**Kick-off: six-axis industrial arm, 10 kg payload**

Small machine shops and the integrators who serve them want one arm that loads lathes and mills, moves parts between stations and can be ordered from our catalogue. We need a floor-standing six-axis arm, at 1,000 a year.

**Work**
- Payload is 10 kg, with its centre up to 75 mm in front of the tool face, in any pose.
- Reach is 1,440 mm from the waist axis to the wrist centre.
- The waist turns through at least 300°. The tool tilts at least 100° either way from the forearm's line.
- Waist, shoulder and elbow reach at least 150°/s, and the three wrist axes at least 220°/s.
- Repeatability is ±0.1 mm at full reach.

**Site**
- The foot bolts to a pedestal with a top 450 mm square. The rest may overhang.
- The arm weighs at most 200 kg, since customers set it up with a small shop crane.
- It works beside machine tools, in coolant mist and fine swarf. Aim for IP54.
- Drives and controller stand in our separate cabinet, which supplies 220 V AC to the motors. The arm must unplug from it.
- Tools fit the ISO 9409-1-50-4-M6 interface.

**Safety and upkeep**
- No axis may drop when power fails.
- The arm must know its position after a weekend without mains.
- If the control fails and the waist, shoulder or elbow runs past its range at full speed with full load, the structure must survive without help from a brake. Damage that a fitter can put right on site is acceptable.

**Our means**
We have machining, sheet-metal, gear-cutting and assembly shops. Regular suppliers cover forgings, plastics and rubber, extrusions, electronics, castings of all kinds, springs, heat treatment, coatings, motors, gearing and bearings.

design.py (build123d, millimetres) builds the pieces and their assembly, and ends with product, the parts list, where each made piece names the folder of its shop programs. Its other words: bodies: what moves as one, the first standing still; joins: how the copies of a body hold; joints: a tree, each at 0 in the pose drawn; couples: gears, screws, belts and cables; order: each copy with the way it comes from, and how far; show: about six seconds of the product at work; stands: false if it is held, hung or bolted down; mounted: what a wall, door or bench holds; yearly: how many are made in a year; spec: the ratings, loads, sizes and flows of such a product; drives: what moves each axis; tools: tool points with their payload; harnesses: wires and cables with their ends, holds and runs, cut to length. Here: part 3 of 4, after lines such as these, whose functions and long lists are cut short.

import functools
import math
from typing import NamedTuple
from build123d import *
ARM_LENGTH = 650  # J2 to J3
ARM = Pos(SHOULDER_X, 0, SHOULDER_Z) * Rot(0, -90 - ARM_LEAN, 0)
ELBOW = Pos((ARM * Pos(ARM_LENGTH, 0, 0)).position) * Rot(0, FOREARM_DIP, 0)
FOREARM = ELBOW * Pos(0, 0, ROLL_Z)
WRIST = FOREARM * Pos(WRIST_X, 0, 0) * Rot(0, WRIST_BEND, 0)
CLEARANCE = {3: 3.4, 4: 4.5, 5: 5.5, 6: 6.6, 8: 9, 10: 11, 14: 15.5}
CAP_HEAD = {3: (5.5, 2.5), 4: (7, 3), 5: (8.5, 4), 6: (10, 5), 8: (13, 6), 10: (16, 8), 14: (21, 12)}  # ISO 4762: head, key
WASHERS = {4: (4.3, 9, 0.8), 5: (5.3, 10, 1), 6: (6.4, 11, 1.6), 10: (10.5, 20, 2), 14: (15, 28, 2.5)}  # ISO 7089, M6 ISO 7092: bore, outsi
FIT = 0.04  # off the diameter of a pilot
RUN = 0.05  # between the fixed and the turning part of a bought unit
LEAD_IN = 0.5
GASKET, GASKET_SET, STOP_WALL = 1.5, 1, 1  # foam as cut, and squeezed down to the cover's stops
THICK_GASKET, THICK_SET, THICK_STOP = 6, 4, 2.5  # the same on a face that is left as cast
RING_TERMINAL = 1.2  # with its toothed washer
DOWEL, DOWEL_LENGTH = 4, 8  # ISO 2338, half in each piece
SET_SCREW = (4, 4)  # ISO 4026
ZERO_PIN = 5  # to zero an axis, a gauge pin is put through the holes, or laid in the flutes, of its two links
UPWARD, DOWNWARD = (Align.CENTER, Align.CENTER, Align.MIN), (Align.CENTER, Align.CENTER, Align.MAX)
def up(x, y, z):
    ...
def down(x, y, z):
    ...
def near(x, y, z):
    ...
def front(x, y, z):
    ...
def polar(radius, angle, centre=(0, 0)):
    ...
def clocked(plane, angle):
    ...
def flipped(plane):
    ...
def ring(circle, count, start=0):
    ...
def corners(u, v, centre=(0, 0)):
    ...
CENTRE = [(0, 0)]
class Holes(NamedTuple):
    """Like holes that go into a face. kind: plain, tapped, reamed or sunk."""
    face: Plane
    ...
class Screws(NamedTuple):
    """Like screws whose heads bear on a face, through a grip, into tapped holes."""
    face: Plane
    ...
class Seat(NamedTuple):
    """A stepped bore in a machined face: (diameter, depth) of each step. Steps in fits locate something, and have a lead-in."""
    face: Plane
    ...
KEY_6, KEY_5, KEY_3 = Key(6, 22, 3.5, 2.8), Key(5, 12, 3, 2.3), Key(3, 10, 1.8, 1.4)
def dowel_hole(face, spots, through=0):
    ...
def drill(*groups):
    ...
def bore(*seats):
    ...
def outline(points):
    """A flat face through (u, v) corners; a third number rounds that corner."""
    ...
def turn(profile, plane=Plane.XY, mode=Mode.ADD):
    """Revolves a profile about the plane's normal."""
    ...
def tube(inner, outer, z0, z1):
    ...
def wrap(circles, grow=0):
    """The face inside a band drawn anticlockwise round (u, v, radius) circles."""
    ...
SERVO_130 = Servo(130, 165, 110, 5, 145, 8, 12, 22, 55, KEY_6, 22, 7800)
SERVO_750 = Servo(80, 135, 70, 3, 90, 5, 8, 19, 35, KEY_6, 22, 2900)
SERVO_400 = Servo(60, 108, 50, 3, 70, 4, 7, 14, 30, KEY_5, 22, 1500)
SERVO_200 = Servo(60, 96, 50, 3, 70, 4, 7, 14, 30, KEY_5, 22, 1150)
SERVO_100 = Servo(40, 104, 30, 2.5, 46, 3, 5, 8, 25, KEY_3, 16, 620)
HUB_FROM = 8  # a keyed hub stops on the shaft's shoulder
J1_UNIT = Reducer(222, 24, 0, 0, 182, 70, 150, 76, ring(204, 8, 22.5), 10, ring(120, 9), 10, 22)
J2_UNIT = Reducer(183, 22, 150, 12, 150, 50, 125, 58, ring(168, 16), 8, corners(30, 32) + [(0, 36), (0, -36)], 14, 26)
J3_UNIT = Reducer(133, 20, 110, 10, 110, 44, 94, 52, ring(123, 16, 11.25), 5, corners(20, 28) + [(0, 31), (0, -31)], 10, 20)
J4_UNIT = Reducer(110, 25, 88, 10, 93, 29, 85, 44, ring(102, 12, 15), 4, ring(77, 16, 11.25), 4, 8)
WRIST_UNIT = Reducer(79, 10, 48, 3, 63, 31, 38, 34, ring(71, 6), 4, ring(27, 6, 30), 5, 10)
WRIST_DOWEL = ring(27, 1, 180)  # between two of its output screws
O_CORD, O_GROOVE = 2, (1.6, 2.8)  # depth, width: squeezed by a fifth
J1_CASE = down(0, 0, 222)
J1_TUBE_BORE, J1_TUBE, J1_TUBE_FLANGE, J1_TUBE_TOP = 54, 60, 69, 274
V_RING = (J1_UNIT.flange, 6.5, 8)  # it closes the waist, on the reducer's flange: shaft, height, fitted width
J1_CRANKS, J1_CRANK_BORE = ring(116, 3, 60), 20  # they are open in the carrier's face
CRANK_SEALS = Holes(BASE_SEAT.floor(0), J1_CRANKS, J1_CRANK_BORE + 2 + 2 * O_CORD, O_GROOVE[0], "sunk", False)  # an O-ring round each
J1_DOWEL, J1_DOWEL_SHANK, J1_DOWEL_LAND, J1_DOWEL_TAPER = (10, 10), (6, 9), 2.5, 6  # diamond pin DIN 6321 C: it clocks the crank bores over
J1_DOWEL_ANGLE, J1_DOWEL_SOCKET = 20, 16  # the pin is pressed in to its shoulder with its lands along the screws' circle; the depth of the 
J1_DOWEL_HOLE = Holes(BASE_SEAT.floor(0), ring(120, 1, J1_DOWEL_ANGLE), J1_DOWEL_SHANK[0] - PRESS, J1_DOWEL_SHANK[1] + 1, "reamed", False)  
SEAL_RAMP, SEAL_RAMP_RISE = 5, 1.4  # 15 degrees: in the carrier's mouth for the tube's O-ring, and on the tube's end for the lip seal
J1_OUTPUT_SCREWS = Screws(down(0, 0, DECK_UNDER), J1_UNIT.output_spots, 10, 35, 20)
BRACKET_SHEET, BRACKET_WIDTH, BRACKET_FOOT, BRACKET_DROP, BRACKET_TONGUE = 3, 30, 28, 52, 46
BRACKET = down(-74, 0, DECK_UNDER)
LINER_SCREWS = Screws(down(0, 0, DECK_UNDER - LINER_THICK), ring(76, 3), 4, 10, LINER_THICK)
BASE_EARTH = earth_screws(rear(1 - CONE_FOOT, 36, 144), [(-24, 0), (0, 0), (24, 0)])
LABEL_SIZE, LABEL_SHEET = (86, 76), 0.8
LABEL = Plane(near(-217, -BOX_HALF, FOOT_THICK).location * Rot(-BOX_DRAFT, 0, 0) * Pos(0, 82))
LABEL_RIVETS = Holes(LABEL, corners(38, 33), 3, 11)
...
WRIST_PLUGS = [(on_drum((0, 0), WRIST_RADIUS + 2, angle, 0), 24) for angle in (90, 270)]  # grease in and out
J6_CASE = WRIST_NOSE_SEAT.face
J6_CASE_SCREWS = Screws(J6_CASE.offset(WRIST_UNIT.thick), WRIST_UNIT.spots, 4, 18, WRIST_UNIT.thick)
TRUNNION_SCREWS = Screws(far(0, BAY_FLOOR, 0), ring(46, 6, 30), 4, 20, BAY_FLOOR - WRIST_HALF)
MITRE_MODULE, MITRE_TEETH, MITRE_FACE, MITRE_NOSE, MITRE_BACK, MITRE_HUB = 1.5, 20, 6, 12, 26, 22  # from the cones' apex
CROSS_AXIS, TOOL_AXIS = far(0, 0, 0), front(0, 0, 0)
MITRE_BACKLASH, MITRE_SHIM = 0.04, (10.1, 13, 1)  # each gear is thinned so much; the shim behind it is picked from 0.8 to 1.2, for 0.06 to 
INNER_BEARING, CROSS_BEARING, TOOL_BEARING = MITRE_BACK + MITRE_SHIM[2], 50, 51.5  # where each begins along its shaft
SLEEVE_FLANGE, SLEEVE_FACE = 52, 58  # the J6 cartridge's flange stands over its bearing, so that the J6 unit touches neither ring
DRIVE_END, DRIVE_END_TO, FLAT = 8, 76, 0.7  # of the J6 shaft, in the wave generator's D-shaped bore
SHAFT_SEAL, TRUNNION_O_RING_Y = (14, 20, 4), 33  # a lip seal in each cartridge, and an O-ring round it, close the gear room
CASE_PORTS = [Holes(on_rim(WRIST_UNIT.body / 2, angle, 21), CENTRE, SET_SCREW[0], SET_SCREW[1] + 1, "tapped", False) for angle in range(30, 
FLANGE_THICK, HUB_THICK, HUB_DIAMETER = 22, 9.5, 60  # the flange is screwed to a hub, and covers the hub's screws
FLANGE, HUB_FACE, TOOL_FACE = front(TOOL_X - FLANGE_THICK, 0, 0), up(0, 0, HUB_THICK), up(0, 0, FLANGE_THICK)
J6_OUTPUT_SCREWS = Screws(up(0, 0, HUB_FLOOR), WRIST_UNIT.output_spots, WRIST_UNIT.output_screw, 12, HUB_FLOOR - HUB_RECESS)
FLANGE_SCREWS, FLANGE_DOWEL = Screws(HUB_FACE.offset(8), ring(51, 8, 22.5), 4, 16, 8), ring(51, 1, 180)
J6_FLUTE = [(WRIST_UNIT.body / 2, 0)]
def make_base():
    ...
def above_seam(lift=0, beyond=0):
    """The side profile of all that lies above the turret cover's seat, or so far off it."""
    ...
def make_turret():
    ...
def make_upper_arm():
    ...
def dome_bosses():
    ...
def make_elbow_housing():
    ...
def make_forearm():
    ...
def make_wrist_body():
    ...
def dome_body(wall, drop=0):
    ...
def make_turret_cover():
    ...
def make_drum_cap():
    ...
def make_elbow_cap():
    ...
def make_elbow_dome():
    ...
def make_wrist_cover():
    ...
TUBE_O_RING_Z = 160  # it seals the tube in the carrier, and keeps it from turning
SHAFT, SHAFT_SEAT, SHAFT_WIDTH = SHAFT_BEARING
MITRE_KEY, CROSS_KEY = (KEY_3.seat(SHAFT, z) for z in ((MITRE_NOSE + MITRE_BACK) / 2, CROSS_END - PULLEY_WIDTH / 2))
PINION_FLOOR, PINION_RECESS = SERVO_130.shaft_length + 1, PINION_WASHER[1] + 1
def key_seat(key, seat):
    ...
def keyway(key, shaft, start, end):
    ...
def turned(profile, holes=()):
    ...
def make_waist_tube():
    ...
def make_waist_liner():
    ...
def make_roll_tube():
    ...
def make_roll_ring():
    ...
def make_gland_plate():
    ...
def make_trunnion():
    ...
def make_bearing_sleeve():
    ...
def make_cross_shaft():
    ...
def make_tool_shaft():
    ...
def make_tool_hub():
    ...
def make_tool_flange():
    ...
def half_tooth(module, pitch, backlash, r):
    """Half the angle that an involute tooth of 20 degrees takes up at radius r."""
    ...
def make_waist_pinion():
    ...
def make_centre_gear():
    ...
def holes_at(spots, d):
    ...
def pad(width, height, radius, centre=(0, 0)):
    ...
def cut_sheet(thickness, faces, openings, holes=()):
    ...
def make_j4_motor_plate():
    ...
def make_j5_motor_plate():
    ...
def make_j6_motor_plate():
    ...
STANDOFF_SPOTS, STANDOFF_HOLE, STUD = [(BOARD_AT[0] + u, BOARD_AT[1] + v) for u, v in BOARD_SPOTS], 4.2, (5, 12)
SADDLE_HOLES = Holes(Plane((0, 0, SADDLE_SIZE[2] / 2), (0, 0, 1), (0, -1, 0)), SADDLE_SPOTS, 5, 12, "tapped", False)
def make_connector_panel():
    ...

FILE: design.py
def make_panel_gasket():
    return cut_sheet(THICK_GASKET, pad(*PANEL_SIZE, 4), [pad(PANEL_SIZE[0] - 32, PANEL_SIZE[1] - 30, 8)] + holes_at(PANEL_SCREWS.spots, PANEL_SPACER[1]))


def stop_holes(screws):
    return holes_at(screws.spots, CLEARANCE[screws.size] + 2 * STOP_WALL)


def cap_gasket(radius, wall, screws):
    rim = holes_at(CENTRE, 2 * radius - 2)[0] - holes_at(CENTRE, 2 * (radius - wall))[0]
    return cut_sheet(GASKET, rim.faces() + holes_at(screws.spots, 11.8), stop_holes(screws))


def make_drum_gasket():
    return cap_gasket(DRUM_RADIUS, TURRET_WALL, DRUM_CAP_SCREWS)


def make_elbow_gasket():
    return cap_gasket(ELBOW_DRUM, ELBOW_WALL, ELBOW_CAP_SCREWS)


def make_wrist_gasket():
    return cut_sheet(GASKET, wrap(OVAL), [wrap(OVAL, -FORK_RIM)] + stop_holes(WRIST_COVER_SCREWS[0]))


def turret_gasket_plan(stretch=0):
    """Seen from above; laid flat, its front lies further on by the stretch."""
    (back, rear_y), (ahead, front_y) = ((screws.face.origin.X, screws.spots[1][1]) for screws in TURRET_COVER_SCREWS)
    ahead, end, inner, tab = ahead + stretch, COVER_SEAM[-1][0] + stretch, TURRET_HALF - TURRET_WALL, 10
    rim = [(TURRET_REAR, -TURRET_HALF, TURRET_EDGE - 2), (end, -TURRET_HALF, 2)]
    opening = [(back - 2, tab - rear_y, 2), (back + tab, tab - rear_y, 8), (back + tab, -inner, 1), (ahead - tab, -inner, 2), (ahead - tab, tab - front_y, 8), (ahead + 2, tab - front_y, 2)]
    rim, opening = (outline(side + [(x, -y, r) for x, y, r in side[::-1]]) for side in (rim, opening))
    spots = [(x, way * y) for x, y in ((back, rear_y), (ahead, front_y)) for way in (-1, 1)]
    return rim.cut(opening, *holes_at(spots, CLEARANCE[TURRET_COVER_SCREWS[0].size] + 2 * THICK_STOP)).face()


def make_turret_gasket():
    with BuildPart() as gasket:
        extrude(Plane.XZ * (above_seam(0, 10) - above_seam(THICK_GASKET, 10)), 100, both=True)
        extrude(turret_gasket_plan(), COVER_TOP, dir=(0, 0, 1), mode=Mode.INTERSECT)
    return gasket.part


def make_dome_gasket():
    rim, opening = (dome_body(wall).faces().sort_by(Axis.Z)[0] for wall in (0, ELBOW_WALL))
    return cut_sheet(DOME_GASKET, rim, opening.cut(*dome_bosses()).faces() + stop_holes(DOME_SCREWS))


def make_hatch_gasket():
    return cut_sheet(GASKET, pad(*HATCH_SIZE, 8), [pad(*HATCH_WINDOW, 14)] + holes_at(HATCH_SPOTS, HATCH_SPACER[1]))


def make_rating_plate():
    return cut_sheet(LABEL_SHEET, pad(*LABEL_SIZE, 2), holes_at(LABEL_RIVETS.spots, 3.2))


def make_arm_hatch():
    return cut_sheet(HATCH_SHEET, pad(*HATCH_SIZE, 8), holes_at(HATCH_SPOTS, CLEARANCE[4]))


def make_bumper(bumper):
    d = bumper.pin[0]
    return cut_sheet(BUMPER_THICK, bumper.shape(2), wrap([(*spot, d / 2) for spot in bumper.spots]) if len(bumper.spots) > 1 else holes_at(bumper.spots, d))


def make_cable_bush():
    """Its slit is a knife cut, which closes; it is left off."""
    return cut_sheet(BUSH_THICK, holes_at(CENTRE, GLAND_CAGE + BUSH_SQUEEZE), holes_at(CENTRE, BUNDLE))


def make_saddle_bush():
    """Moulded: it fills the saddle's arch to the corners, so that all its squeeze goes into the grip. Its slit is left off."""
    width, height, thick = BUSH_FLANGE
    with BuildPart() as bush:
        with BuildSketch():
            SlotOverall(2 * (LOOP + BUSH_SQUEEZE), LOOP + BUSH_SQUEEZE, rotation=90)
            split(bisect_by=Plane.ZX)
        extrude(amount=BUSH_THICK)
        extrude(Plane.XY.offset(BUSH_THICK) * pad(width, height, 1, (0, height / 2)), thick)
        with Locations((0, LOOP / 2)):
            Hole(BUNDLE / 2)
    return bush.part


def make_bumper_strap(bumper):
    (length, width), more = bumper.strap, bumper.tail / 2
    return cut_sheet(STRAP_SHEET, pad(length + more, width, 2, (-more / 2, 0)), holes_at(bumper.spots, CLEARANCE[bumper.screws.size]))


def make_thrust_plate():
    return cut_sheet(THRUST_SHEET, holes_at(CENTRE, THRUST_PLATE), holes_at(J5_OUTPUT_SCREWS.spots, CLEARANCE[J5_OUTPUT_SCREWS.size]))


def make_bearing_retainer():
    return cut_sheet(RETAINER_SHEET, holes_at(CENTRE, RETAINER[1]), holes_at(CENTRE, RETAINER[0]) + holes_at(RETAINER_SCREWS.spots, CLEARANCE[4]))


def make_cable_saddle():
    width, height, thick = SADDLE_SIZE
    with BuildPart() as saddle:
        with BuildSketch():
            add(outline([(-width / 2, 0, 1), (width / 2, 0, 1), (width / 2, height, 16), (-width / 2, height, 16)]))
            SlotOverall(2 * LOOP, LOOP, rotation=90, mode=Mode.SUBTRACT)
        extrude(amount=thick)
        drill(SADDLE_HOLES)
    return saddle.part


def make_tie_bracket():
    t, web, drop = BRACKET_SHEET, -BRACKET_FOOT, BRACKET_DROP
    with BuildPart() as bracket:
        side = [(0, 0), (0, t), (web + t, t, t), (web + t, drop, 2 * t), (web - BRACKET_TONGUE, drop), (web - BRACKET_TONGUE, drop - t), (web, drop - t, t), (web, 0, 2 * t)]
        extrude(Plane.XZ * outline(side), BRACKET_WIDTH / 2, both=True)
        with Locations(*bracket_screws(BRACKET).spots):
            Hole(CLEARANCE[5] / 2)
    return bracket.part


def make_encoder_board():
    return cut_sheet(BOARD_THICK, outline(corners(BOARD_SIZE[0] / 2, BOARD_SIZE[1] / 2)), holes_at(BOARD_SPOTS, 3.2))


# ================================================================ bought units
END_SCREW = {SERVO_130: (8, 50, 90), SERVO_750: (6, 50, 72)}  # size, length, the input gear's end
SUN_HOLES = Holes(down(0, 0, J1_CASE.origin.Z - GEAR_Z), WHEEL_SCREWS.spots, WHEEL_SCREWS.size, 9, "tapped")


def shaft_end_hole(servo):
    return Holes(up(0, 0, servo.shaft_length), CENTRE, END_SCREW[servo][0], 2 * END_SCREW[servo][0] + 3, "tapped", False)


def servo_block(servo, z0, z1):
    with BuildSketch(Plane.XY.offset(z0)) as section:
        RegularPolygon(servo.frame / 2 - 0.5, 8, major_radius=False, rotation=22.5)
    extrude(section.sketch, z1 - z0)

def make_stator(servo):
    journal = servo.shaft + 6 + 2 * RUN
    with BuildPart() as stator:
        with BuildSketch():
            Rectangle(servo.frame, servo.frame)
            Circle(servo.circle / 2 + servo.screw + 1, mode=Mode.INTERSECT)
        extrude(amount=-servo.flange)
        servo_block(servo, servo.stator_end, -servo.flange)
        turn([(0, 0), ((servo.pilot - FIT) / 2, 0), ((servo.pilot - FIT) / 2, servo.pilot_height, LEAD_IN), (0, servo.pilot_height)])
        power, encoder = (socket.origin for socket in servo.sockets)
        if servo.frame > 100:  # the terminal box reaches back over the brake
            with Locations((servo.frame / 2 - 0.5, 0, power.Z)):
                Box(22, 42, 24, align=(Align.MIN, Align.CENTER, Align.MIN))
                Box(3, 42, servo.stator_end - power.Z + 10, align=(Align.MIN, Align.CENTER, Align.MIN))
        else:
            with Locations((power + encoder) / 2):
                Box(8, 11, 36, align=(Align.MAX, Align.CENTER, Align.CENTER))
        Hole(journal / 2)
        turn(tube(0, 0.55 * servo.frame + 1, servo.stator_end + 5, -servo.flange - 3), mode=Mode.SUBTRACT)
        drill(Holes(Plane.XY, servo.spots, CLEARANCE[servo.screw], servo.flange))
    return stator.part


def make_rotor(servo):
    journal, shaft, shoulder = servo.shaft / 2 + 3, (servo.shaft - 0.02) / 2, HUB_FROM if servo in END_SCREW else servo.pilot_height
    with BuildPart() as rotor:
        turn([(0, 5 - servo.length), (shaft, 5 - servo.length), (shaft, servo.brake_end), (journal, servo.brake_end), (journal, shoulder), (shaft, shoulder), (shaft, servo.shaft_length, LEAD_IN), (0, servo.shaft_length)])
        turn(tube(0, 0.55 * servo.frame, servo.stator_end + 5 + RUN, -servo.flange - 3 - RUN))  # magnets
        turn(tube(0, 0.7 * servo.frame, servo.stator_end - 5, servo.stator_end - 1))  # brake disc
        turn(tube(0, 0.5 * servo.frame, 5 - servo.length, 7 - servo.length))  # code disc
        key_seat(servo.key, servo.key.seat(servo.shaft, servo.key_at))
        if servo in END_SCREW:
            drill(shaft_end_hole(servo))
    return rotor.part


def make_brake(servo):
    with BuildPart() as brake:
        servo_block(servo, servo.brake_end, servo.stator_end)
        turn(tube(0, servo.shaft + 8, servo.brake_end, servo.stator_end), mode=Mode.SUBTRACT)
        turn(tube(0, 0.7 * servo.frame + 2, servo.stator_end - 5.3, servo.stator_end), mode=Mode.SUBTRACT)
    return brake.part


def make_encoder(servo):
    outer, inner = 0.45 * servo.frame, 0.45 * servo.frame - 3
    return turned([(0, -servo.length), (outer, -servo.length, 2), (outer, servo.brake_end), (inner, servo.brake_end), (inner, 4 - servo.length), (0, 4 - servo.length)])


def make_key(key):
    with BuildPart() as bar:
        extrude(key.shape, key.width)
    return bar.part


def make_input_gear(servo, seal):
    size, _, end = END_SCREW[servo]
    floor, stem = servo.shaft_length + 1, servo.shaft / 2 + 1
    with BuildPart() as gear:
        turn([(servo.shaft / 2, HUB_FROM), (seal[0] / 2, HUB_FROM), (seal[0] / 2, floor + 4, 1.5), (stem, floor + 4), (stem, end, 1), (CLEARANCE[size] / 2, end), (CLEARANCE[size] / 2, floor), (servo.shaft / 2, floor)])
        keyway(servo.key, servo.shaft, HUB_FROM, floor)
    return gear.part


def raceway(unit, z, play):
    """The output bearing, between a reducer's case and its output."""
    return [(unit.output / 2 - 1, z - 4 - play), (unit.output / 2 + 3 + play, z), (unit.output / 2 - 1, z + 4 + play)]


def o_groove(d, z):
    turn(tube(d - 2 * O_GROOVE[0], d + 2, z - O_GROOVE[1] / 2, z + O_GROOVE[1] / 2), mode=Mode.SUBTRACT)


def case_o_ring(unit):
    """The diameter that it seals, and its place."""
    return unit.pilot, -unit.back / 2


def output_o_ring(unit):
    return unit.output, unit.face - 3


def reducer_case(unit):
    rear_pilot = [((unit.pilot - FIT) / 2, -unit.back, LEAD_IN), ((unit.pilot - FIT) / 2, 0)] if unit.pilot else []
    turn([(0, -unit.back), *rear_pilot, ((unit.flange - FIT) / 2, 0, LEAD_IN), ((unit.flange - FIT) / 2, unit.thick, LEAD_IN), ((unit.body - FIT) / 2, unit.thick),
          ((unit.body - FIT) / 2, unit.front, LEAD_IN), (0, unit.front)])
    drill(Holes(up(0, 0, unit.thick), unit.spots, CLEARANCE[unit.screw], unit.thick))


def make_cycloidal_case(unit):
    with BuildPart() as case:
        reducer_case(unit)
        Hole(unit.output / 2 + RUN)
        for z in (8, unit.front - 8):
            turn(raceway(unit, z, RUN), mode=Mode.SUBTRACT)
        if unit.pilot:
            o_groove(*case_o_ring(unit))
    return case.part


def make_cycloidal_carrier(unit, steps, cranks, crank_bore=CRANK_BORE):
    """steps: its bores from the input side."""
    start = -unit.back if unit.back else 2
    with BuildPart() as carrier:
        turn([(0, start), ((unit.output - FIT) / 2, start), ((unit.output - FIT) / 2, unit.face, LEAD_IN), (0, unit.face)])
        for z in (8, unit.front - 8):
            turn(raceway(unit, z, 0))
        bore(Seat(down(0, 0, start), steps))
        if unit.pilot:
            o_groove(*output_o_ring(unit))
        drill(unit.output_holes, Holes(up(0, 0, unit.face), cranks, crank_bore, unit.face - start))
    return carrier.part


def make_waist_carrier():
    face, radius = up(0, 0, J1_UNIT.face), J1_TUBE / 2
    with BuildPart() as carrier:
        add(make_cycloidal_carrier(J1_UNIT, [(WAIST_RACE, WAIST_BEARING[2]), (82, 11), (71, 26), (J1_TUBE, 74)], J1_CRANKS, J1_CRANK_BORE))
        turn([(0, 0), (radius + SEAL_RAMP_RISE, 0), (radius, -SEAL_RAMP), (0, -SEAL_RAMP)], face, Mode.SUBTRACT)
        for x, y in J1_DOWEL_HOLE.spots:
            bore(Seat(Plane(face.location * Pos(x, -y)), [(J1_DOWEL[0] + FIT, J1_DOWEL_SOCKET)], (J1_DOWEL[0] + FIT,)))
    return carrier.part


def make_sun_sleeve():
    journal, seat, flange, width = WAIST_BEARING[0] / 2, (WHEEL_BORE - FIT) / 2, SUN_HOLES.face.origin.Z, WAIST_BEARING[2]
    top, hollow = J1_CASE.origin.Z - WAIST_SEAT.floor(3).origin.Z + WAIST_FLOAT, J1_TUBE / 2 + 1.5
    return turned([(hollow, top), (journal, top, LEAD_IN), (journal, top + width), (seat, top + width), (seat, flange), (56, flange), (56, flange + SUN_HOLES.depth), (seat, flange + SUN_HOLES.depth),
                   (seat, 2), (journal, 2), (journal, 2 + width), (journal - 0.5, 2 + width), (journal - 0.5, 26), (hollow, 26)], [SUN_HOLES])


class Wave(NamedTuple):
    """The inside of a strain-wave unit: diameters of spline and hub; z of the cup's rim, its floor, and the output's back."""
    spline: float
    hub: float
    rim: float
    floor: float
    back: float

    def input_bearing(self, play=0):
        return tube(0, self.hub + 6 + 2 * play, self.rim - 5 - play, self.rim - 2 + play)


J4_WAVE, WRIST_WAVE = Wave(70, J4_DRIVEN.bore, -3, 28, 12), Wave(44, 13.5, 4, 18, 20)


def make_wave_case(unit, wave):
    with BuildPart() as case:
        reducer_case(unit)
        turn(tube(0, unit.output + 2 * RUN, wave.back - RUN, unit.front), mode=Mode.SUBTRACT)
        turn(tube(0, wave.spline + 2 * RUN, wave.rim - RUN, wave.back + RUN), mode=Mode.SUBTRACT)
        turn(raceway(unit, (wave.back + unit.front) / 2, RUN), mode=Mode.SUBTRACT)
        turn(wave.input_bearing(RUN), mode=Mode.SUBTRACT)
        Hole(wave.hub / 2 + RUN)
    return case.part


def make_j6_case():
    with BuildPart() as case:
        add(make_wave_case(WRIST_UNIT, WRIST_WAVE))
        drill(*CASE_PORTS, Holes(up(0, 0, WRIST_UNIT.front), J6_FLUTE, ZERO_PIN, FLUTE_LENGTH))
    return case.part


def make_flexspline(unit, wave):
    with BuildPart() as spline:
        turn([(0, wave.back), ((unit.output - FIT) / 2, wave.back), ((unit.output - FIT) / 2, unit.face, LEAD_IN), (0, unit.face)])
        turn(raceway(unit, (wave.back + unit.front) / 2, 0))
        turn(tube(0, wave.spline, wave.rim, wave.back))
        turn(tube(0, wave.spline - 1.6, wave.rim, wave.floor), mode=Mode.SUBTRACT)
        if unit is J4_UNIT:
            bore(Seat(down(0, 0, wave.floor), [(wave.hub + 2 * RUN, 10 + RUN), (J4_TUBE, unit.face - wave.floor)]))
        else:
            drill(dowel_hole(up(0, 0, unit.face), WRIST_DOWEL))
        drill(unit.output_holes)
    return spline.part


def wave_cam(wave, start, end):
    turn(tube(0, wave.hub - 0.02, start, end))
    turn(wave.input_bearing())
    turn(tube(0, wave.spline - 1.6 - 2 * RUN, wave.rim, wave.rim + 8))


def make_j4_wave_generator():
    start = J4_PULLEY.origin.X - PULLEY_WIDTH - J4_CASE.origin.X
    with BuildPart() as generator:
        wave_cam(J4_WAVE, start, J4_WAVE.floor + 10)
        Hole(J4_HOLLOW / 2)
        key_seat(J4_DRIVEN.key, J4_DRIVEN.key.seat(J4_WAVE.hub, start + PULLEY_WIDTH / 2))
    return generator.part


def make_j5_wave_generator():
    shoulder = J5_PULLEY.origin.Y - J5_CASE.origin.Y
    with BuildPart() as generator:
        wave_cam(WRIST_WAVE, shoulder, WRIST_WAVE.floor - RUN)
        turn(tube(0, PULLEY_24.bore - 0.02, shoulder - PULLEY_WIDTH, shoulder))
        key_seat(PULLEY_24.key, PULLEY_24.key.seat(PULLEY_24.bore, shoulder - PULLEY_WIDTH / 2))
    return generator.part


def make_j6_wave_generator():
    with BuildPart() as generator:
        wave_cam(WRIST_WAVE, 1 - WRIST_UNIT.back, WRIST_WAVE.floor - RUN)
        Hole(DRIVE_END / 2)
        with Locations((DRIVE_END / 2 - FLAT + 0.02, 0, 0)):  # the flat of its D-shaped bore
            Box(1, 6, DRIVE_END_TO - WRIST_NOSE, align=(Align.MIN, Align.CENTER, Align.MIN))
    return generator.part


MITRE_SET = Holes(front(MITRE_HUB / 2, 0, MITRE_BACK - 4), CENTRE, SET_SCREW[0], 5, "tapped")  # its screw bears on the key


def mitre_gap(size):
    """A tooth gap on the back cone, about its pitch point; size is 1 at the heel."""
    cone = MITRE_MODULE * MITRE_TEETH / math.sqrt(2)
    step = math.degrees(math.pi * MITRE_MODULE / 2 / cone)
    side = [polar(r, 90 - step + half_tooth(MITRE_MODULE, cone, MITRE_BACKLASH, r), (0, -cone)) for r in (cone + MITRE_MODULE * h for h in (-1.25, -0.6, 0, 0.6, 1.3))]
    right, left = ([Vector(way * u, v) * size for u, v in side] for way in (1, -1))
    return Wire([Edge.make_spline(right), Edge.make_line(right[-1], left[-1]), Edge.make_spline(left[::-1]), Edge.make_line(left[0], right[0])])


def make_mitre_gear():
    pitch, lean = MITRE_MODULE * MITRE_TEETH / 2, MITRE_MODULE / math.sqrt(2)
    toe = 1 - MITRE_FACE / math.hypot(pitch, pitch)
    ends = [Plane((pitch * k, 0, pitch * k), (0, -1, 0), (1, 0, 1)) * mitre_gap(k) for k in (toe - 0.1, 1.1)]
    with BuildPart() as gear:
        heel = pitch + 2.5
        turn([(SHAFT / 2, MITRE_NOSE), (2 * pitch * toe - MITRE_NOSE, MITRE_NOSE), ((pitch + lean) * toe, (pitch - lean) * toe), (pitch + lean, pitch - lean), (2 * pitch - heel, heel),
              (MITRE_HUB / 2, heel), (MITRE_HUB / 2, MITRE_BACK), (SHAFT / 2, MITRE_BACK, LEAD_IN)])
        with PolarLocations(0, MITRE_TEETH):
            add(Solid.make_loft(ends, ruled=True), mode=Mode.SUBTRACT)
        keyway(KEY_3, SHAFT, MITRE_NOSE, MITRE_BACK)
        drill(MITRE_SET)
    return gear.part


def make_pulley(pulley):
    with BuildPart() as wheel:
        with BuildSketch(Plane.XY.offset(PULLEY_FLANGE)) as teeth:
            Circle(pulley.radius)
            with PolarLocations(pulley.radius, pulley.teeth):
                add(wrap([(GROOVE_ROOT - GROOVE_DEPTH, 0, GROOVE_ROOT), (1, 0, GROOVE_MOUTH)]), mode=Mode.SUBTRACT)
            fillet(teeth.vertices().filter_by(lambda corner: math.hypot(corner.X, corner.Y) > pulley.radius - 0.01), TOOTH_TIP)
        extrude(amount=PULLEY_WIDTH - PULLEY_FLANGE)
        Cylinder(pulley.radius + 2.5, PULLEY_FLANGE, align=UPWARD)
        Hole(pulley.bore / 2)
        keyway(pulley.key, pulley.bore, 0, PULLEY_WIDTH)
        drill(pulley.set_hole)
    return wheel.part


def make_belt(driver, driven, centre):
    """Round the driven pulley at the origin and the driver at centre; its teeth are left off."""
    circles = [(0, 0, driven.radius), (centre.X, centre.Y, driver.radius)]
    with BuildPart() as belt:
        with BuildSketch(Plane.XY.offset(PULLEY_FLANGE + 1)):
            add(wrap(circles, BELT_BACK))
            add(wrap(circles), mode=Mode.SUBTRACT)
        extrude(amount=BELT_WIDTH)
    return belt.part


# ================================================================ standard parts
def ball_track(bearing, play):
    """The large bearings' balls are drawn as a ridge on the inner ring, and those of the small ones are left off."""
    d, outside, width = bearing
    land, ball = d / 2 + 0.158 * (outside - d) + play, 0.2 * (outside - d)
    ridge = [(land, (width - ball) / 2 - play), (land + ball, width / 2), (land, (width + ball) / 2 + play)] if bearing != SHAFT_BEARING else []
    return [(land, 0), *ridge, (land, width)]


def make_inner_ring(bearing):
    d, _, width = bearing
    return turned([(d / 2, 0, 0.3), *ball_track(bearing, 0), (d / 2, width, 0.3)])


def make_outer_ring(bearing):
    _, outside, width = bearing
    return turned([(outside / 2, 0, 0.3), (outside / 2, width, 0.3), *ball_track(bearing, RUN)[::-1]])


def make_lip_seal(seal):
    inner, outer, width = seal[0] / 2, seal[1] / 2, seal[2]
    wall = min(2, (outer - inner) / 3)
    return turned([(inner + wall / 2, 0), (outer, 0, LEAD_IN), (outer, width), (outer - wall, width), (outer - wall, wall), (inner + 1.5 * wall, wall),
                   (inner + wall, width - 1), (inner - 0.1, width - 1), (inner - 0.1, width - 2)])


def make_v_ring():
    """As fitted: its back is z = 0, and its lip bears at the fitted width."""
    d, height, width = V_RING
    inner = (d - FIT) / 2
    outer = inner + height
    return turned([(inner, 0), (outer, 0), (outer, width / 2), (inner + 2.5, 4.8), (outer + 1, width - 0.8), (outer + 1, width), (outer - 0.5, width), (inner + 1.5, 6), (inner, 6)])


def make_o_ring(d):
    with BuildPart() as o_ring:
        Torus((d + O_CORD) / 2, O_CORD / 2)
    return o_ring.part


def hexagon(across, z, height, mode=Mode.ADD):
    with BuildSketch(Plane.XY.offset(z)) as section:
        RegularPolygon(across / 2, 6, major_radius=False)
    extrude(section.sketch, height, mode=mode)


@functools.cache
def make_cap_screw(size, length):
    head, key = CAP_HEAD[size]
    with BuildPart() as screw:
        turn([(0, -length), (size / 2, -length, min(0.12 * size, 0.6)), (size / 2, 0), (head / 2, 0), (head / 2, size, 0.09 * size), (0, size)])
        hexagon(key, size, -0.55 * size, Mode.SUBTRACT)
    return screw.part


@functools.cache
def make_button_screw(size, length):
    with BuildPart() as screw:
        turn([(0, -length), (size / 2, -length, 0.12 * size), (size / 2, 0)] + [(r * size, z * size) for r, z in ((0.95, 0), (0.95, 0.08), (0.86, 0.22), (0.39, 0.55), (0, 0.55))])
        hexagon(0.625 * size, 0.55 * size, -0.35 * size, Mode.SUBTRACT)
    return screw.part


@functools.cache
def make_set_screw(size, length):
    with BuildPart() as screw:
        turn([(0, -length), (size / 2, -length, min(0.12 * size, 0.6)), (size / 2, 0), (0, 0)])
        hexagon(size / 2, 0, -0.39 * length, Mode.SUBTRACT)
    return screw.part


def make_washer(sizes):
    inner, outer, thickness = sizes
    return turned(tube(inner, outer, 0, thickness))


def make_dowel(d=DOWEL, length=DOWEL_LENGTH):
    return turned([(0, 0), (d / 2, 0, d / 10), (d / 2, length, d / 10), (0, length)])


def make_diamond_pin():
    """Its shoulder is z = 0. The head ends in a 15 degree taper, and four flats leave it a land toward +y and one toward -y."""
    (d, head), (shank, length), land = J1_DOWEL, J1_DOWEL_SHANK, J1_DOWEL_LAND / 2
    tip, slope = d / 2 - J1_DOWEL_TAPER * math.tan(math.radians(15)), math.tan(math.radians(30))
    waist = land + math.sqrt((d / 2) ** 2 - land ** 2) * slope
    with BuildPart() as pin:
        turn([(0, -length), (shank / 2, -length, LEAD_IN), (shank / 2, 0), (d / 2, 0), (d / 2, head - J1_DOWEL_TAPER), (tip, head), (0, head)])
        with BuildSketch():
            Circle(d)
            add(outline([(waist, 0), (0, waist / slope), (-waist, 0), (0, -waist / slope)]), mode=Mode.SUBTRACT)
        extrude(amount=head, mode=Mode.SUBTRACT)
    return pin.part


def make_stop_pin(bumper):
    d, foot = bumper.pin[0], BUMPER_THICK - bumper.pin[1]
    return turned([(0, foot), (d / 2, foot, d / 10), (d / 2, BUMPER_THICK, 0.3), (0, BUMPER_THICK)], [bumper.pull_hole])


def make_hub_plug():
    d, height = PLUG_COLLAR
    with BuildPart() as plug:
        turn([(0, -PLUG_LENGTH), (PLUG / 2, -PLUG_LENGTH, 0.6), (PLUG / 2, 0), (d / 2, 0), (d / 2, height, LEAD_IN), (0, height)])
        hexagon(PLUG / 2, height, -5, Mode.SUBTRACT)
    return plug.part


def make_buffer(d):
    stud, length = BUFFER_STUD
    return turned([(0, -length), (stud / 2, -length, 0.6), (stud / 2, 0), (d / 2, 0), (d / 2, BUFFER_HEIGHT, 1), (0, BUFFER_HEIGHT)])


def make_nut():
    with BuildPart() as nut:
        hexagon(8, 0, 4.7)
        Hole(STUD[0] / 2)
    return nut.part


def make_stud():
    return turned([(0, 0), (STUD[0] / 2, 0), (STUD[0] / 2, STUD[1], 0.6), (0, STUD[1])])


def make_standoff():
    return turned(tube(3, STANDOFF_HOLE, 0, STANDOFF))


def make_drive_rivet():
    return turned([(0, -5), (LABEL_RIVETS.d / 2, -5, 0.4), (LABEL_RIVETS.d / 2, 0), (3, 0), (2.6, 0.9), (1.4, 1.6), (0, 1.8)])


def make_gland():
    with BuildPart() as gland:
        turn([(0, -12), (GLAND_THREAD / 2, -12, 0.6), (GLAND_THREAD / 2, 12), (22.5, 12), (22.5, GLAND_LENGTH - 8), (21, GLAND_LENGTH - 3), (18, GLAND_LENGTH), (0, GLAND_LENGTH)])
        hexagon(48, 0, 7)
        hexagon(46, 11, 14)
        Hole(LOOP / 2)
        turn(tube(0, GLAND_CAGE, GLAND_CAGE_Z, GLAND_CAGE_Z + BUSH_THICK), mode=Mode.SUBTRACT)
    return gland.part


def make_socket_housing():
    with BuildPart() as housing:
        extrude(pad(*SOCKET_FLANGE[:2], 4), SOCKET_FLANGE[2])
        extrude(pad(SOCKET_CUTOUT[0] + 7, SOCKET_FLANGE[1], 5), SOCKET_HEIGHT)
        with Locations(*(near(u, 0, SOCKET_HEIGHT / 2) for u in (-22, 22))):  # pins for the hood's levers
            Cylinder(3, SOCKET_FLANGE[1] + 10)
        extrude(pad(SOCKET_CUTOUT[0] - 2, SOCKET_CUTOUT[1] - 2, 2), SOCKET_HEIGHT, mode=Mode.SUBTRACT)
        drill(Holes(up(0, 0, SOCKET_FLANGE[2]), SOCKET_SPOTS, CLEARANCE[4], SOCKET_FLANGE[2]))
    return housing.part


POWER_POLES, SIGNAL_POLES = (4, 4, 6, 6, 6, 5, 6), (4,) * 6  # in each column


def make_socket_insert(columns):
    with BuildPart() as insert:
        extrude(Plane.XY.offset(-INSERT_DEPTH) * pad(SOCKET_CUTOUT[0] - 2, SOCKET_CUTOUT[1] - 2, 2), INSERT_DEPTH + 16)
        with BuildSketch(Plane.XY.offset(16)):
            with Locations(*((52 * ((k + 0.5) / len(columns) - 0.5), 28 * ((n + 0.5) / rows - 0.5)) for k, rows in enumerate(columns) for n in range(rows))):
                Circle(0.8)
        extrude(amount=9)
    return insert.part


def make_battery():
    length, width, depth = BATTERY_SIZE
    with BuildPart() as battery:
        extrude(pad(length, width, 3), -depth)
        extrude(pad(*BATTERY_FLANGE[:2], 4), BATTERY_FLANGE[2])
        extrude(pad(length + 2, width + 2, 4), BATTERY_FLANGE[2] + 4)  # the lid
        drill(BATTERY_SCREWS.clear()._replace(face=up(0, 0, BATTERY_FLANGE[2])))
    return battery.part


# ================================================================ where each piece stands
FLOOR = Location()
LINKS = {"base": FLOOR, "turret": FLOOR, "upper arm": ARM, "elbow": ELBOW, "forearm": FOREARM, "wrist": WRIST, "flange": WRIST}
OVER = Rot(180, 0, 0)


def at(link, plane, z=0):
    return link * plane.location * Pos(0, 0, z)


ON_PANEL, ON_RING, ON_FLANGE = at(FLOOR, PANEL), at(FOREARM, front(RING_X, 0, 0)), at(WRIST, FLANGE)
MOTORS = {1: at(FLOOR, J1_MOTOR), 2: at(FLOOR, J2_MOTOR), 3: at(ELBOW, J3_MOTOR), 4: at(ELBOW, J4_MOTOR), 5: at(FOREARM, J5_MOTOR), 6: at(FOREARM, J6_MOTOR)}
SERVOS = {1: SERVO_130, 2: SERVO_130, 3: SERVO_750, 4: SERVO_400, 5: SERVO_200, 6: SERVO_100}
UNITS = {1: at(FLOOR, J1_CASE), 2: at(FLOOR, J2_CASE), 3: at(ELBOW, J3_CASE), 4: at(ELBOW, J4_CASE), 5: at(FOREARM, J5_CASE), 6: at(WRIST, J6_CASE)}
OUTPUTS = {**UNITS, 2: at(ARM, near(0, J2_CASE.origin.Y, 0)), 3: at(ARM, near(ARM_LENGTH, J3_CASE.origin.Y, 0)), 5: at(WRIST, CROSS_AXIS, J5_CASE.origin.Y)}
HALF_TOOTH = Rot(0, 0, 180 / WHEEL_TEETH)
ON_WHEEL = HALF_TOOTH * Pos(0, 0, GEAR_Z)
CROSS, TOOL = at(WRIST, CROSS_AXIS), at(WRIST, clocked(TOOL_AXIS, 180 / MITRE_TEETH))
DRIVEN = {4: at(ELBOW, J4_PULLEY) * Rot(0, 0, 180), 5: at(FOREARM, J5_PULLEY), 6: at(WRIST, CROSS_AXIS, J6_PULLEY.origin.Y)}
BELT_RUN = {k: (DRIVEN[k].inverse() * MOTORS[k]).position for k in DRIVEN}  # the motor, seen from the driven pulley
DRIVERS = {k: MOTORS[k] * Pos(0, 0, (MOTORS[k].inverse() * DRIVEN[k] * Pos(0, 0, PULLEY_WIDTH + 1)).position.Z) * (OVER if k > 4 else FLOOR) for k in DRIVEN}
PULLEYS = {"J4 rotor": (DRIVERS[4], J4_DRIVER), "J4 input": (DRIVEN[4], J4_DRIVEN), "J5 rotor": (DRIVERS[5], J5_DRIVER),
           "J5 input": (DRIVEN[5], PULLEY_24), "J6 rotor": (DRIVERS[6], PULLEY_24), "J6 cross": (DRIVEN[6], J6_DRIVEN)}
WAIST_BEARINGS = [UNITS[1] * Pos(0, 0, 2), at(FLOOR, WAIST_SEAT.floor(3), WAIST_FLOAT)]
SHAFT_BEARINGS = [axis * Pos(0, 0, z) for axis, outer in ((CROSS, CROSS_BEARING), (TOOL, TOOL_BEARING)) for z in (INNER_BEARING, outer)]
ON_FORK_BEARING = at(FOREARM, FORK_BEARING_SEAT.floor(0), FLOAT)
GLANDS = [at(FLOOR, TURRET_GLAND.face), at(ELBOW, ELBOW_GLAND.face)]
STOPS = {1: J1_BUMPER, 2: J2_BUMPER, 3: J3_BUMPER}
BUMPERS = [at(FLOOR, J1_BUMPER.pad), at(FLOOR, J2_BUMPER.pad), at(ELBOW, J3_BUMPER.pad)]
STRAPS = [place * Pos(0, 0, BUMPER_THICK) for place in BUMPERS]
SHAFT_SEALS = [axis * Pos(0, 0, outer - 1) * OVER for axis, outer in ((CROSS, CROSS_BEARING), (TOOL, TOOL_BEARING))]  # every lip faces its grease
PULLEY_KEYS = {owner: at(place, pulley.key.seat(pulley.bore, PULLEY_WIDTH / 2)) for owner, (place, pulley) in PULLEYS.items()}
DOWELS = [frame * Pos(*spots[0], z - DOWEL_LENGTH / 2) for frame, spots, z in (
    (ON_RING, ROOT_DOWEL.spots, RING_THICK), (OUTPUTS[5], WRIST_DOWEL, WRIST_UNIT.face), (OUTPUTS[6], WRIST_DOWEL, WRIST_UNIT.face), (ON_FLANGE, FLANGE_DOWEL, HUB_THICK))]
SOCKETS = [ON_PANEL * Pos(*spot, PANEL_SHEET) for spot in (POWER_SOCKET, SIGNAL_SOCKET)]
ON_SADDLES = [at(ARM, Plane((x, ARM_OUTER + ARM_SKIN, z), (0, 0, -out), (out, 0, 0)), -BUSH_THICK / 2) for (x, z), out in zip(SADDLES, (-1, 1))]  # z points out of the arm
BUSHES = [place * Pos(0, 0, GLAND_BOSS_HEIGHT + GLAND_CAGE_Z) for place in GLANDS]
PLUGS = [(body, at(LINKS[body], face)) for body, plugs in (("base", BASE_PLUGS), ("turret", TURRET_PLUGS), ("elbow", ELBOW_PLUGS), ("wrist", WRIST_PLUGS)) for face, _ in plugs]
SHAFT_ENDS = {1: (8, 20, PINION_FLOOR), 2: END_SCREW[SERVOS[2]], 3: END_SCREW[SERVOS[3]]}
END_WASHERS = {1: PINION_WASHER, 2: (8.7, 14, 1), 3: (6.7, 11, 1)}
FACE_SEAL = O_GROOVE[0] / 2

O_RINGS = {  # bore, places
    "J1 case O-ring": (WAIST_O_RING, [at(FLOOR, WAIST_SEAT.floor(1), FACE_SEAL)]),
    "J1 motor O-ring": (SERVO_130.pilot - 2 * O_CORD, [at(FLOOR, J1_MOTOR_SEAT.floor(0), FACE_SEAL)]),
    "J1 tube O-ring": (J1_TUBE - 2 * O_GROOVE[0], [Pos(0, 0, TUBE_O_RING_Z)]),
    "J1 crank O-ring": (CRANK_SEALS.d - 2 * O_CORD, [place * Pos(0, 0, -FACE_SEAL) for place in CRANK_SEALS.places]),
    "Trunnion O-ring": (GEAR_ROOM - 2 * O_GROOVE[0], [CROSS * Pos(0, 0, TRUNNION_O_RING_Y)]),
    "Sleeve O-ring": (GEAR_ROOM - 1, [TOOL * Pos(0, 0, SLEEVE_FLANGE - FACE_SEAL)]),
    **{f"J{k} {name} O-ring": (d - 2 * O_GROOVE[0], [UNITS[k] * Pos(0, 0, z)])
       for k, unit in ((2, J2_UNIT), (3, J3_UNIT)) for name, (d, z) in (("case", case_o_ring(unit)), ("output", output_o_ring(unit)))},
    **{f"J{k} screw O-ring": (holes.d - 2 * O_CORD, [ARM * place * Pos(0, 0, -FACE_SEAL) for place in holes.places]) for k, holes in enumerate(HUB_SEALS, 2)},
}

# name: body, frame, patterns. Those in BUTTON_HEADS are ISO 7380, the others ISO 4762, class 12.9.
# Screws and set screws of drives and stops are set with thread locker, and the grease plugs with thread sealant.
SCREWS = {
    "J1 output screw": ("base", FLOOR, [J1_OUTPUT_SCREWS]),
    "Bracket screw": ("base", FLOOR, [bracket_screws(BRACKET)]),
    "Liner screw": ("base", FLOOR, [LINER_SCREWS]),
    "Base earth screw": ("base", FLOOR, [BASE_EARTH]),
    "Panel screw": ("base", FLOOR, [PANEL_SCREWS]),
    "Socket screw": ("base", ON_PANEL, [SOCKET_SCREWS]),
    "Board screw": ("base", ON_PANEL, [BOARD_SCREWS]),
    "Battery screw": ("base", ON_PANEL, [BATTERY_SCREWS]),
    "J1 bumper screw": ("base", FLOOR, [J1_BUMPER.screws]),
    "Turret earth screw": ("turret", FLOOR, [TURRET_EARTH]),
    "J1 case screw": ("turret", FLOOR, [J1_CASE_SCREWS]),
    "J1 motor screw": ("turret", FLOOR, [J1_MOTOR_SCREWS]),
    "Centre gear screw": ("J1 input", ON_WHEEL, [WHEEL_SCREWS]),
    "J2 case screw": ("turret", FLOOR, [J2_CASE_SCREWS]),
    "J2 motor screw": ("turret", FLOOR, [J2_MOTOR_SCREWS]),
    "J2 bumper screw": ("turret", FLOOR, [J2_BUMPER.screws]),
    "Turret gland screw": ("turret", FLOOR, [gland_screws(TURRET_GLAND)]),
    "Turret cover screw": ("turret", FLOOR, TURRET_COVER_SCREWS),
    "Drum cap screw": ("turret", FLOOR, [DRUM_CAP_SCREWS]),
    "J2 output screw": ("upper arm", ARM, [J2_OUTPUT_SCREWS]),
    "J3 output screw": ("upper arm", ARM, [J3_OUTPUT_SCREWS]),
    "Arm earth screw": ("upper arm", ARM, [ARM_EARTH]),
    "Saddle screw": ("upper arm", ARM, SADDLE_SCREWS),
    "Hatch screw": ("upper arm", ARM, HATCH_SCREWS),
    "J3 case screw": ("elbow", ELBOW, [J3_CASE_SCREWS]),
    "J3 motor screw": ("elbow", ELBOW, [J3_MOTOR_SCREWS]),
    "J3 bumper screw": ("elbow", ELBOW, [J3_BUMPER.screws]),
    "J4 case screw": ("elbow", ELBOW, [J4_CASE_SCREWS]),
    "J4 motor screw": ("elbow", ELBOW, [SERVO_400.screws(J4_MOTOR, 12)]),
    "J4 plate screw": ("elbow", ELBOW, [J4_PLATE_SCREWS]),
    "Elbow gland screw": ("elbow", ELBOW, [gland_screws(ELBOW_GLAND)]),
    "Elbow cap screw": ("elbow", ELBOW, [ELBOW_CAP_SCREWS]),
    "Dome screw": ("elbow", ELBOW, [DOME_SCREWS]),
    "Elbow bracket screw": ("elbow", ELBOW, [bracket_screws(ELBOW_BRACKET)]),
    "Elbow earth screw": ("elbow", ELBOW, [ELBOW_EARTH]),
    "Forearm earth screw": ("forearm", FOREARM, [FOREARM_EARTH]),
    "J4 output screw": ("forearm", ON_RING, [RING_SCREWS]),
    "Forearm screw": ("forearm", FOREARM, [ROOT_SCREWS]),
    "J5 case screw": ("forearm", FOREARM, [J5_CASE_SCREWS]),
    "J5 motor screw": ("forearm", FOREARM, [SERVO_200.screws(J5_MOTOR, 12)]),
    "J6 motor screw": ("forearm", FOREARM, [SERVO_100.screws(J6_MOTOR, 10)]),
    "J5 plate screw": ("forearm", FOREARM, PLATE_SCREWS[:1]),
    "J6 plate screw": ("forearm", FOREARM, PLATE_SCREWS[1:]),
    "Retainer screw": ("forearm", FOREARM, [RETAINER_SCREWS]),
    "Near cover screw": ("forearm", FOREARM, WRIST_COVER_SCREWS[:1]),
    "Far cover screw": ("forearm", FOREARM, WRIST_COVER_SCREWS[1:]),
    "J5 output screw": ("wrist", WRIST, [J5_OUTPUT_SCREWS]),
    "Trunnion screw": ("wrist", WRIST, [TRUNNION_SCREWS]),
    "J6 case screw": ("wrist", WRIST, [J6_CASE_SCREWS]),
    "J6 output screw": ("flange", ON_FLANGE, [J6_OUTPUT_SCREWS]),
    "Flange screw": ("flange", ON_FLANGE, [FLANGE_SCREWS]),
    **{f"J{k} end screw": (f"J{k} rotor", MOTORS[k], [Screws(up(0, 0, z + END_WASHERS[k][2]), CENTRE, size, length, z + END_WASHERS[k][2] - SERVOS[k].shaft_length)])
       for k, (size, length, z) in SHAFT_ENDS.items()},
}
BUTTON_HEADS = {"J1 bumper screw", "Hatch screw", "Retainer screw", "J5 output screw"}


def screw_places(name):
    _, frame, patterns = SCREWS[name]
    return [frame * place for pattern in patterns for place in pattern.places]


def screws(name):
    pattern = SCREWS[name][2][0]
    piece = (make_button_screw if name in BUTTON_HEADS else make_cap_screw)(pattern.size, pattern.length)
    return placed(screw_places(name), piece)


def washers(name):
    return placed([place * OVER for place in screw_places(name)], make_washer(WASHERS[SCREWS[name][2][0].size]))


def o_rings(name):
    d, places = O_RINGS[name]
    return placed(places, make_o_ring(d))


def placed(places, piece):
    return [place * piece for place in places]


if __name__ == "__main__":
    assembly = Compound(children=[
        FLOOR * make_base(),  # Base-1
        at(FLOOR, LABEL) * make_rating_plate(),  # Rating plate-1
        *placed([place * Pos(0, 0, LABEL_SHEET) for place in LABEL_RIVETS.places], make_drive_rivet()),  # Drive rivet
        at(FLOOR, BRACKET) * make_tie_bracket(),  # Tie bracket-1
        at(ELBOW, ELBOW_BRACKET) * make_tie_bracket(),  # Tie bracket-2
        at(FLOOR, BOX_FACE) * make_panel_gasket(),  # Panel gasket-1
        *placed(PANEL_SCREWS.tapped().places, make_washer(PANEL_SPACER)),  # Panel spacer
        ON_PANEL * make_connector_panel(),  # Connector panel-1
        SOCKETS[0] * make_socket_housing(),  # Power socket-1
        SOCKETS[0] * make_socket_insert(POWER_POLES),  # Power insert-1
        SOCKETS[1] * make_socket_housing(),  # Signal socket-1
        SOCKETS[1] * make_socket_insert(SIGNAL_POLES),  # Signal insert-1
        *placed([at(ON_PANEL, down(*spot, PANEL_SHEET)) for spot in STANDOFF_SPOTS], make_standoff()),  # Standoff
        at(ON_PANEL, BOARD) * make_encoder_board(),  # Encoder board-1
        at(ON_PANEL, BATTERY) * make_battery(),  # Battery pack-1
        *placed([at(ON_PANEL, stud) for stud in EARTH_STUDS], make_stud()),  # Earth stud
        *placed([at(ON_PANEL, stud, PANEL_SHEET + RING_TERMINAL) for stud in EARTH_STUDS], make_nut()),  # Earth nut
        BUMPERS[0] * make_bumper(J1_BUMPER),  # Waist bumper-1
        BUMPERS[1] * make_bumper(J2_BUMPER),  # Shoulder bumper-1
        BUMPERS[2] * make_bumper(J3_BUMPER),  # Elbow bumper-1
        STRAPS[0] * make_bumper_strap(J1_BUMPER),  # Waist strap-1
        STRAPS[2] * make_bumper_strap(J3_BUMPER),  # Bumper strap-1
        STRAPS[1] * make_bumper_strap(J2_BUMPER),  # Shoulder strap-1
        *placed(J1_BUMPER.holes.places, make_stop_pin(J1_BUMPER)),  # J1 stop pin
        *placed(J2_BUMPER.holes.places, make_stop_pin(J2_BUMPER)),  # J2 stop pin
        *placed([ELBOW * place for place in J3_BUMPER.holes.places], make_stop_pin(J3_BUMPER)),  # J3 stop pin
        at(FLOOR, J2_BUFFER) * make_buffer(J2_BUFFER_SIZE),  # J2 buffer-1
        at(ELBOW, J3_BUFFER) * make_buffer(J3_BUFFER_SIZE),  # J3 buffer-1
        FLOOR * make_waist_tube(),  # Waist tube-1
        FLOOR * make_waist_liner(),  # Waist liner-1
        FLOOR * make_turret(),  # Turret-1
        UNITS[1] * make_cycloidal_case(J1_UNIT),  # J1 reducer case-1
        OUTPUTS[1] * make_waist_carrier(),  # J1 reducer carrier-1
        J1_DOWEL_HOLE.places[0] * Rot(0, 0, J1_DOWEL_ANGLE) * make_diamond_pin(),  # J1 dowel-1
        HALF_TOOTH * UNITS[1] * make_sun_sleeve(),  # J1 sun sleeve-1
        *placed(WAIST_BEARINGS, make_inner_ring(WAIST_BEARING)),  # Waist bearing inner
        *placed(WAIST_BEARINGS, make_outer_ring(WAIST_BEARING)),  # Waist bearing outer
        ON_WHEEL * make_centre_gear(),  # Centre gear-1
        MOTORS[1] * make_waist_pinion(),  # Waist pinion-1
        screw_places("J1 end screw")[0] * OVER * make_washer(END_WASHERS[1]),  # J1 end washer-1
        screw_places("J2 end screw")[0] * OVER * make_washer(END_WASHERS[2]),  # J2 end washer-1
        screw_places("J3 end screw")[0] * OVER * make_washer(END_WASHERS[3]),  # J3 end washer-1
        at(FLOOR, WAIST_SEAT.floor(5)) * make_lip_seal(WAIST_SEAL),  # J1 lip seal-1
        at(FLOOR, WAIST_SEAT.face) * make_v_ring(),  # Waist V-ring-1
        *o_rings("J1 case O-ring"),  # J1 case O-ring
        *o_rings("J1 motor O-ring"),  # J1 motor O-ring
        *o_rings("J1 tube O-ring"),  # J1 tube O-ring
        *o_rings("J1 crank O-ring"),  # J1 crank O-ring
        MOTORS[1] * make_stator(SERVOS[1]),  # J1 stator-1
        MOTORS[1] * make_rotor(SERVOS[1]),  # J1 rotor-1
        MOTORS[1] * make_brake(SERVOS[1]),  # J1 brake-1
        MOTORS[1] * make_encoder(SERVOS[1]),  # J1 encoder-1
        *placed([at(MOTORS[k], KEY_6.seat(SERVOS[k].shaft, SERVOS[k].key_at)) for k in (1, 2, 3)], make_key(KEY_6)),  # Shaft key
        FLOOR * make_turret_gasket(),  # Turret gasket-1
        FLOOR * make_turret_cover(),  # Turret cover-1
        UNITS[2] * make_cycloidal_case(J2_UNIT),  # J2 reducer case-1
        OUTPUTS[2] * make_cycloidal_carrier(J2_UNIT, [(38, 22), (26, 70)], ring(2 * J2_CRANK, 2)),  # J2 reducer carrier-1
        MOTORS[2] * make_input_gear(SERVOS[2], J2_SEAL),  # J2 input gear-1
        at(FLOOR, SHOULDER_SEAT.floor(3)) * make_lip_seal(J2_SEAL),  # J2 lip seal-1
        *o_rings("J2 case O-ring"),  # J2 case O-ring
        *o_rings("J2 output O-ring"),  # J2 output O-ring
        *o_rings("J2 screw O-ring"),  # J2 screw O-ring
        MOTORS[2] * make_stator(SERVOS[2]),  # J2 stator-1
        MOTORS[2] * make_rotor(SERVOS[2]),  # J2 rotor-1
        MOTORS[2] * make_brake(SERVOS[2]),  # J2 brake-1
        MOTORS[2] * make_encoder(SERVOS[2]),  # J2 encoder-1
        at(FLOOR, DRUM_END) * make_drum_gasket(),  # Drum gasket-1
        at(FLOOR, DRUM_END, GASKET_SET) * make_drum_cap(),  # Drum cap-1
        *placed(GLANDS, make_gland_plate()),  # Gland plate
        *placed([place * Pos(0, 0, GLAND_BOSS_HEIGHT) for place in GLANDS], make_gland()),  # Cable gland
        ARM * make_upper_arm(),  # Upper arm-1
        *placed(ON_SADDLES, make_cable_saddle()),  # Cable saddle
        *placed(ON_SADDLES, make_saddle_bush()),  # Saddle bush
        *placed(BUSHES, make_cable_bush()),  # Cable bush
        *placed([at(ARM, hatch) for hatch in HATCHES], make_hatch_gasket()),  # Hatch gasket
        *placed([ARM * place for pattern in HATCH_SCREWS for place in pattern.tapped().places], make_washer(HATCH_SPACER)),  # Hatch spacer
        *placed([at(ARM, hatch, GASKET_SET) for hatch in HATCHES], make_arm_hatch()),  # Arm hatch
        ELBOW * make_elbow_housing(),  # Elbow housing-1
        UNITS[3] * make_cycloidal_case(J3_UNIT),  # J3 reducer case-1
        OUTPUTS[3] * make_cycloidal_carrier(J3_UNIT, [(33, 10), (23, 62)], ring(2 * J3_CRANK, 2)),  # J3 reducer carrier-1
        MOTORS[3] * make_input_gear(SERVOS[3], J3_SEAL),  # J3 input gear-1
        at(ELBOW, ELBOW_SEAT.floor(3)) * make_lip_seal(J3_SEAL),  # J3 lip seal-1
        *o_rings("J3 case O-ring"),  # J3 case O-ring
        *o_rings("J3 output O-ring"),  # J3 output O-ring
        *o_rings("J3 screw O-ring"),  # J3 screw O-ring
        MOTORS[3] * make_stator(SERVOS[3]),  # J3 stator-1
        MOTORS[3] * make_rotor(SERVOS[3]),  # J3 rotor-1
        MOTORS[3] * make_brake(SERVOS[3]),  # J3 brake-1
        MOTORS[3] * make_encoder(SERVOS[3]),  # J3 encoder-1
        at(ELBOW, ELBOW_END) * make_elbow_gasket(),  # Elbow gasket-1
        at(ELBOW, ELBOW_END, GASKET_SET) * make_elbow_cap(),  # Elbow cap-1
        at(ELBOW, SPLIT) * make_dome_gasket(),  # Dome gasket-1
        at(ELBOW, SPLIT, DOME_SET) * make_elbow_dome(),  # Elbow dome-1
        UNITS[4] * make_wave_case(J4_UNIT, J4_WAVE),  # J4 reducer case-1
        OUTPUTS[4] * make_flexspline(J4_UNIT, J4_WAVE),  # J4 flexspline-1
        UNITS[4] * make_j4_wave_generator(),  # J4 wave generator-1
        at(ELBOW, flipped(NOSE_SEAT.face)) * make_lip_seal(J4_SEAL),  # J4 lip seal-1
        MOTORS[4] * make_stator(SERVOS[4]),  # J4 stator-1
        MOTORS[4] * make_rotor(SERVOS[4]),  # J4 rotor-1
        MOTORS[4] * make_brake(SERVOS[4]),  # J4 brake-1
        MOTORS[4] * make_encoder(SERVOS[4]),  # J4 encoder-1
        MOTORS[4] * make_j4_motor_plate(),  # J4 motor plate-1
        DRIVERS[4] * make_pulley(J4_DRIVER),  # Pulley 22T-1
        DRIVEN[4] * make_pulley(J4_DRIVEN),  # Pulley 32T-1
        DRIVEN[4] * make_belt(J4_DRIVER, J4_DRIVEN, BELT_RUN[4]),  # J4 belt-1
        ON_RING * make_roll_tube(),  # Roll tube-1
        ON_RING * make_roll_ring(),  # Roll ring-1
        FOREARM * make_forearm(),  # Forearm-1
        UNITS[5] * make_wave_case(WRIST_UNIT, WRIST_WAVE),  # J5 reducer case-1
        OUTPUTS[5] * make_flexspline(WRIST_UNIT, WRIST_WAVE),  # J5 flexspline-1
        UNITS[5] * make_j5_wave_generator(),  # J5 wave generator-1
        MOTORS[5] * make_stator(SERVOS[5]),  # J5 stator-1
        MOTORS[5] * make_rotor(SERVOS[5]),  # J5 rotor-1
        MOTORS[5] * make_brake(SERVOS[5]),  # J5 brake-1
        MOTORS[5] * make_encoder(SERVOS[5]),  # J5 encoder-1
        MOTORS[5] * make_j5_motor_plate(),  # J5 motor plate-1
        DRIVERS[5] * make_pulley(J5_DRIVER),  # Pulley 18T-1
        *placed([DRIVEN[5], DRIVERS[6]], make_pulley(PULLEY_24)),  # Pulley 24T
        DRIVEN[5] * make_belt(J5_DRIVER, PULLEY_24, BELT_RUN[5]),  # J5 belt-1
        MOTORS[6] * make_stator(SERVOS[6]),  # J6 stator-1
        MOTORS[6] * make_rotor(SERVOS[6]),  # J6 rotor-1
        MOTORS[6] * make_brake(SERVOS[6]),  # J6 brake-1
        MOTORS[6] * make_encoder(SERVOS[6]),  # J6 encoder-1
        MOTORS[6] * make_j6_motor_plate(),  # J6 motor plate-1
        DRIVEN[6] * make_pulley(J6_DRIVEN),  # Pulley 26T-1
        DRIVEN[6] * OVER * make_washer(PULLEY_SPACER),  # Pulley spacer-1
        DRIVEN[6] * make_belt(PULLEY_24, J6_DRIVEN, BELT_RUN[6]),  # J6 belt-1
        ON_FORK_BEARING * make_inner_ring(FORK_BEARING),  # Fork bearing inner-1
        ON_FORK_BEARING * make_outer_ring(FORK_BEARING),  # Fork bearing outer-1
        at(FOREARM, FORK_BEARING_SEAT.face) * make_bearing_retainer(),  # Bearing retainer-1
        *placed([at(FOREARM, side) for side in FORK_SIDES], make_wrist_gasket()),  # Wrist gasket
        *placed([at(FOREARM, side, GASKET_SET) for side in FORK_SIDES], make_wrist_cover()),  # Wrist cover
        WRIST * make_wrist_body(),  # Wrist body-1
        CROSS * make_trunnion(),  # Trunnion-1
        *o_rings("Trunnion O-ring"),  # Trunnion O-ring
        at(WRIST, TRUNNION_SEAT.floor(0)) * make_thrust_plate(),  # Thrust plate-1
        *placed(SHAFT_SEALS, make_lip_seal(SHAFT_SEAL)),  # Shaft seal

        CROSS * make_cross_shaft(),  # Cross shaft-1
        TOOL * make_bearing_sleeve(),  # Bearing sleeve-1
        *o_rings("Sleeve O-ring"),  # Sleeve O-ring
        TOOL * make_tool_shaft(),  # J6 shaft-1
        *placed([CROSS, TOOL], make_mitre_gear()),  # Mitre gear
        *placed([axis * Pos(0, 0, MITRE_BACK) for axis in (CROSS, TOOL)], make_washer(MITRE_SHIM)),  # Gear shim
        *placed(SHAFT_BEARINGS, make_inner_ring(SHAFT_BEARING)),  # Shaft bearing inner
        *placed(SHAFT_BEARINGS, make_outer_ring(SHAFT_BEARING)),  # Shaft bearing outer
        UNITS[6] * make_j6_case(),  # J6 reducer case-1
        *placed([at(UNITS[6], port.face) for port in CASE_PORTS], make_set_screw(*SET_SCREW)),  # J6 case plug
        OUTPUTS[6] * make_flexspline(WRIST_UNIT, WRIST_WAVE),  # J6 flexspline-1
        TOOL * Pos(0, 0, WRIST_NOSE) * make_j6_wave_generator(),  # J6 wave generator-1
        ON_FLANGE * make_tool_hub(),  # Tool hub-1
        ON_FLANGE * make_tool_flange(),  # Tool flange-1
        *placed(DOWELS, make_dowel()),  # Dowel
        *placed([PULLEY_KEYS[owner] for owner in ("J4 rotor", "J5 rotor")], make_key(KEY_5)),  # Motor key
        *placed([PULLEY_KEYS[owner] for owner in ("J4 input", "J5 input", "J6 rotor", "J6 cross")], make_key(KEY_3)),  # Pulley key
        *placed([at(axis, MITRE_KEY) for axis in (CROSS, TOOL)], make_key(KEY_3)),  # Gear key
        *placed([place * pulley.set_place for place, pulley in PULLEYS.values()], make_set_screw(*SET_SCREW)),  # Pulley set screw
        *placed([at(axis, MITRE_SET.face, MITRE_KEY.origin.X + KEY_3.width + SET_SCREW[1] - MITRE_HUB / 2) for axis in (CROSS, TOOL)], make_set_screw(*SET_SCREW)),  # Gear set screw
        *placed([place for _, place in PLUGS], make_set_screw(PLUG, PLUG_LENGTH)),  # Grease plug
        *placed([at(ARM, face) for face, _ in ARM_PLUGS], make_hub_plug()),  # Hub plug
        *washers("J2 output screw"),  # J2 output washer
        *washers("J3 output screw"),  # J3 output washer
        *washers("J4 plate screw"),  # J4 plate washer
        *washers("J5 plate screw"),  # J5 plate washer
        *washers("J6 plate screw"),  # J6 plate washer
        *washers("Forearm screw"),  # Forearm washer
        *screws("Base earth screw"),  # Base earth screw
        *screws("Arm earth screw"),  # Arm earth screw
        *screws("Turret earth screw"),  # Turret earth screw
        *screws("Elbow earth screw"),  # Elbow earth screw
        *screws("Forearm earth screw"),  # Forearm earth screw
        *screws("J1 output screw"),  # J1 output screw
        *screws("Bracket screw"),  # Bracket screw
        *screws("Liner screw"),  # Liner screw
        *screws("Panel screw"),  # Panel screw
        *screws("Socket screw"),  # Socket screw
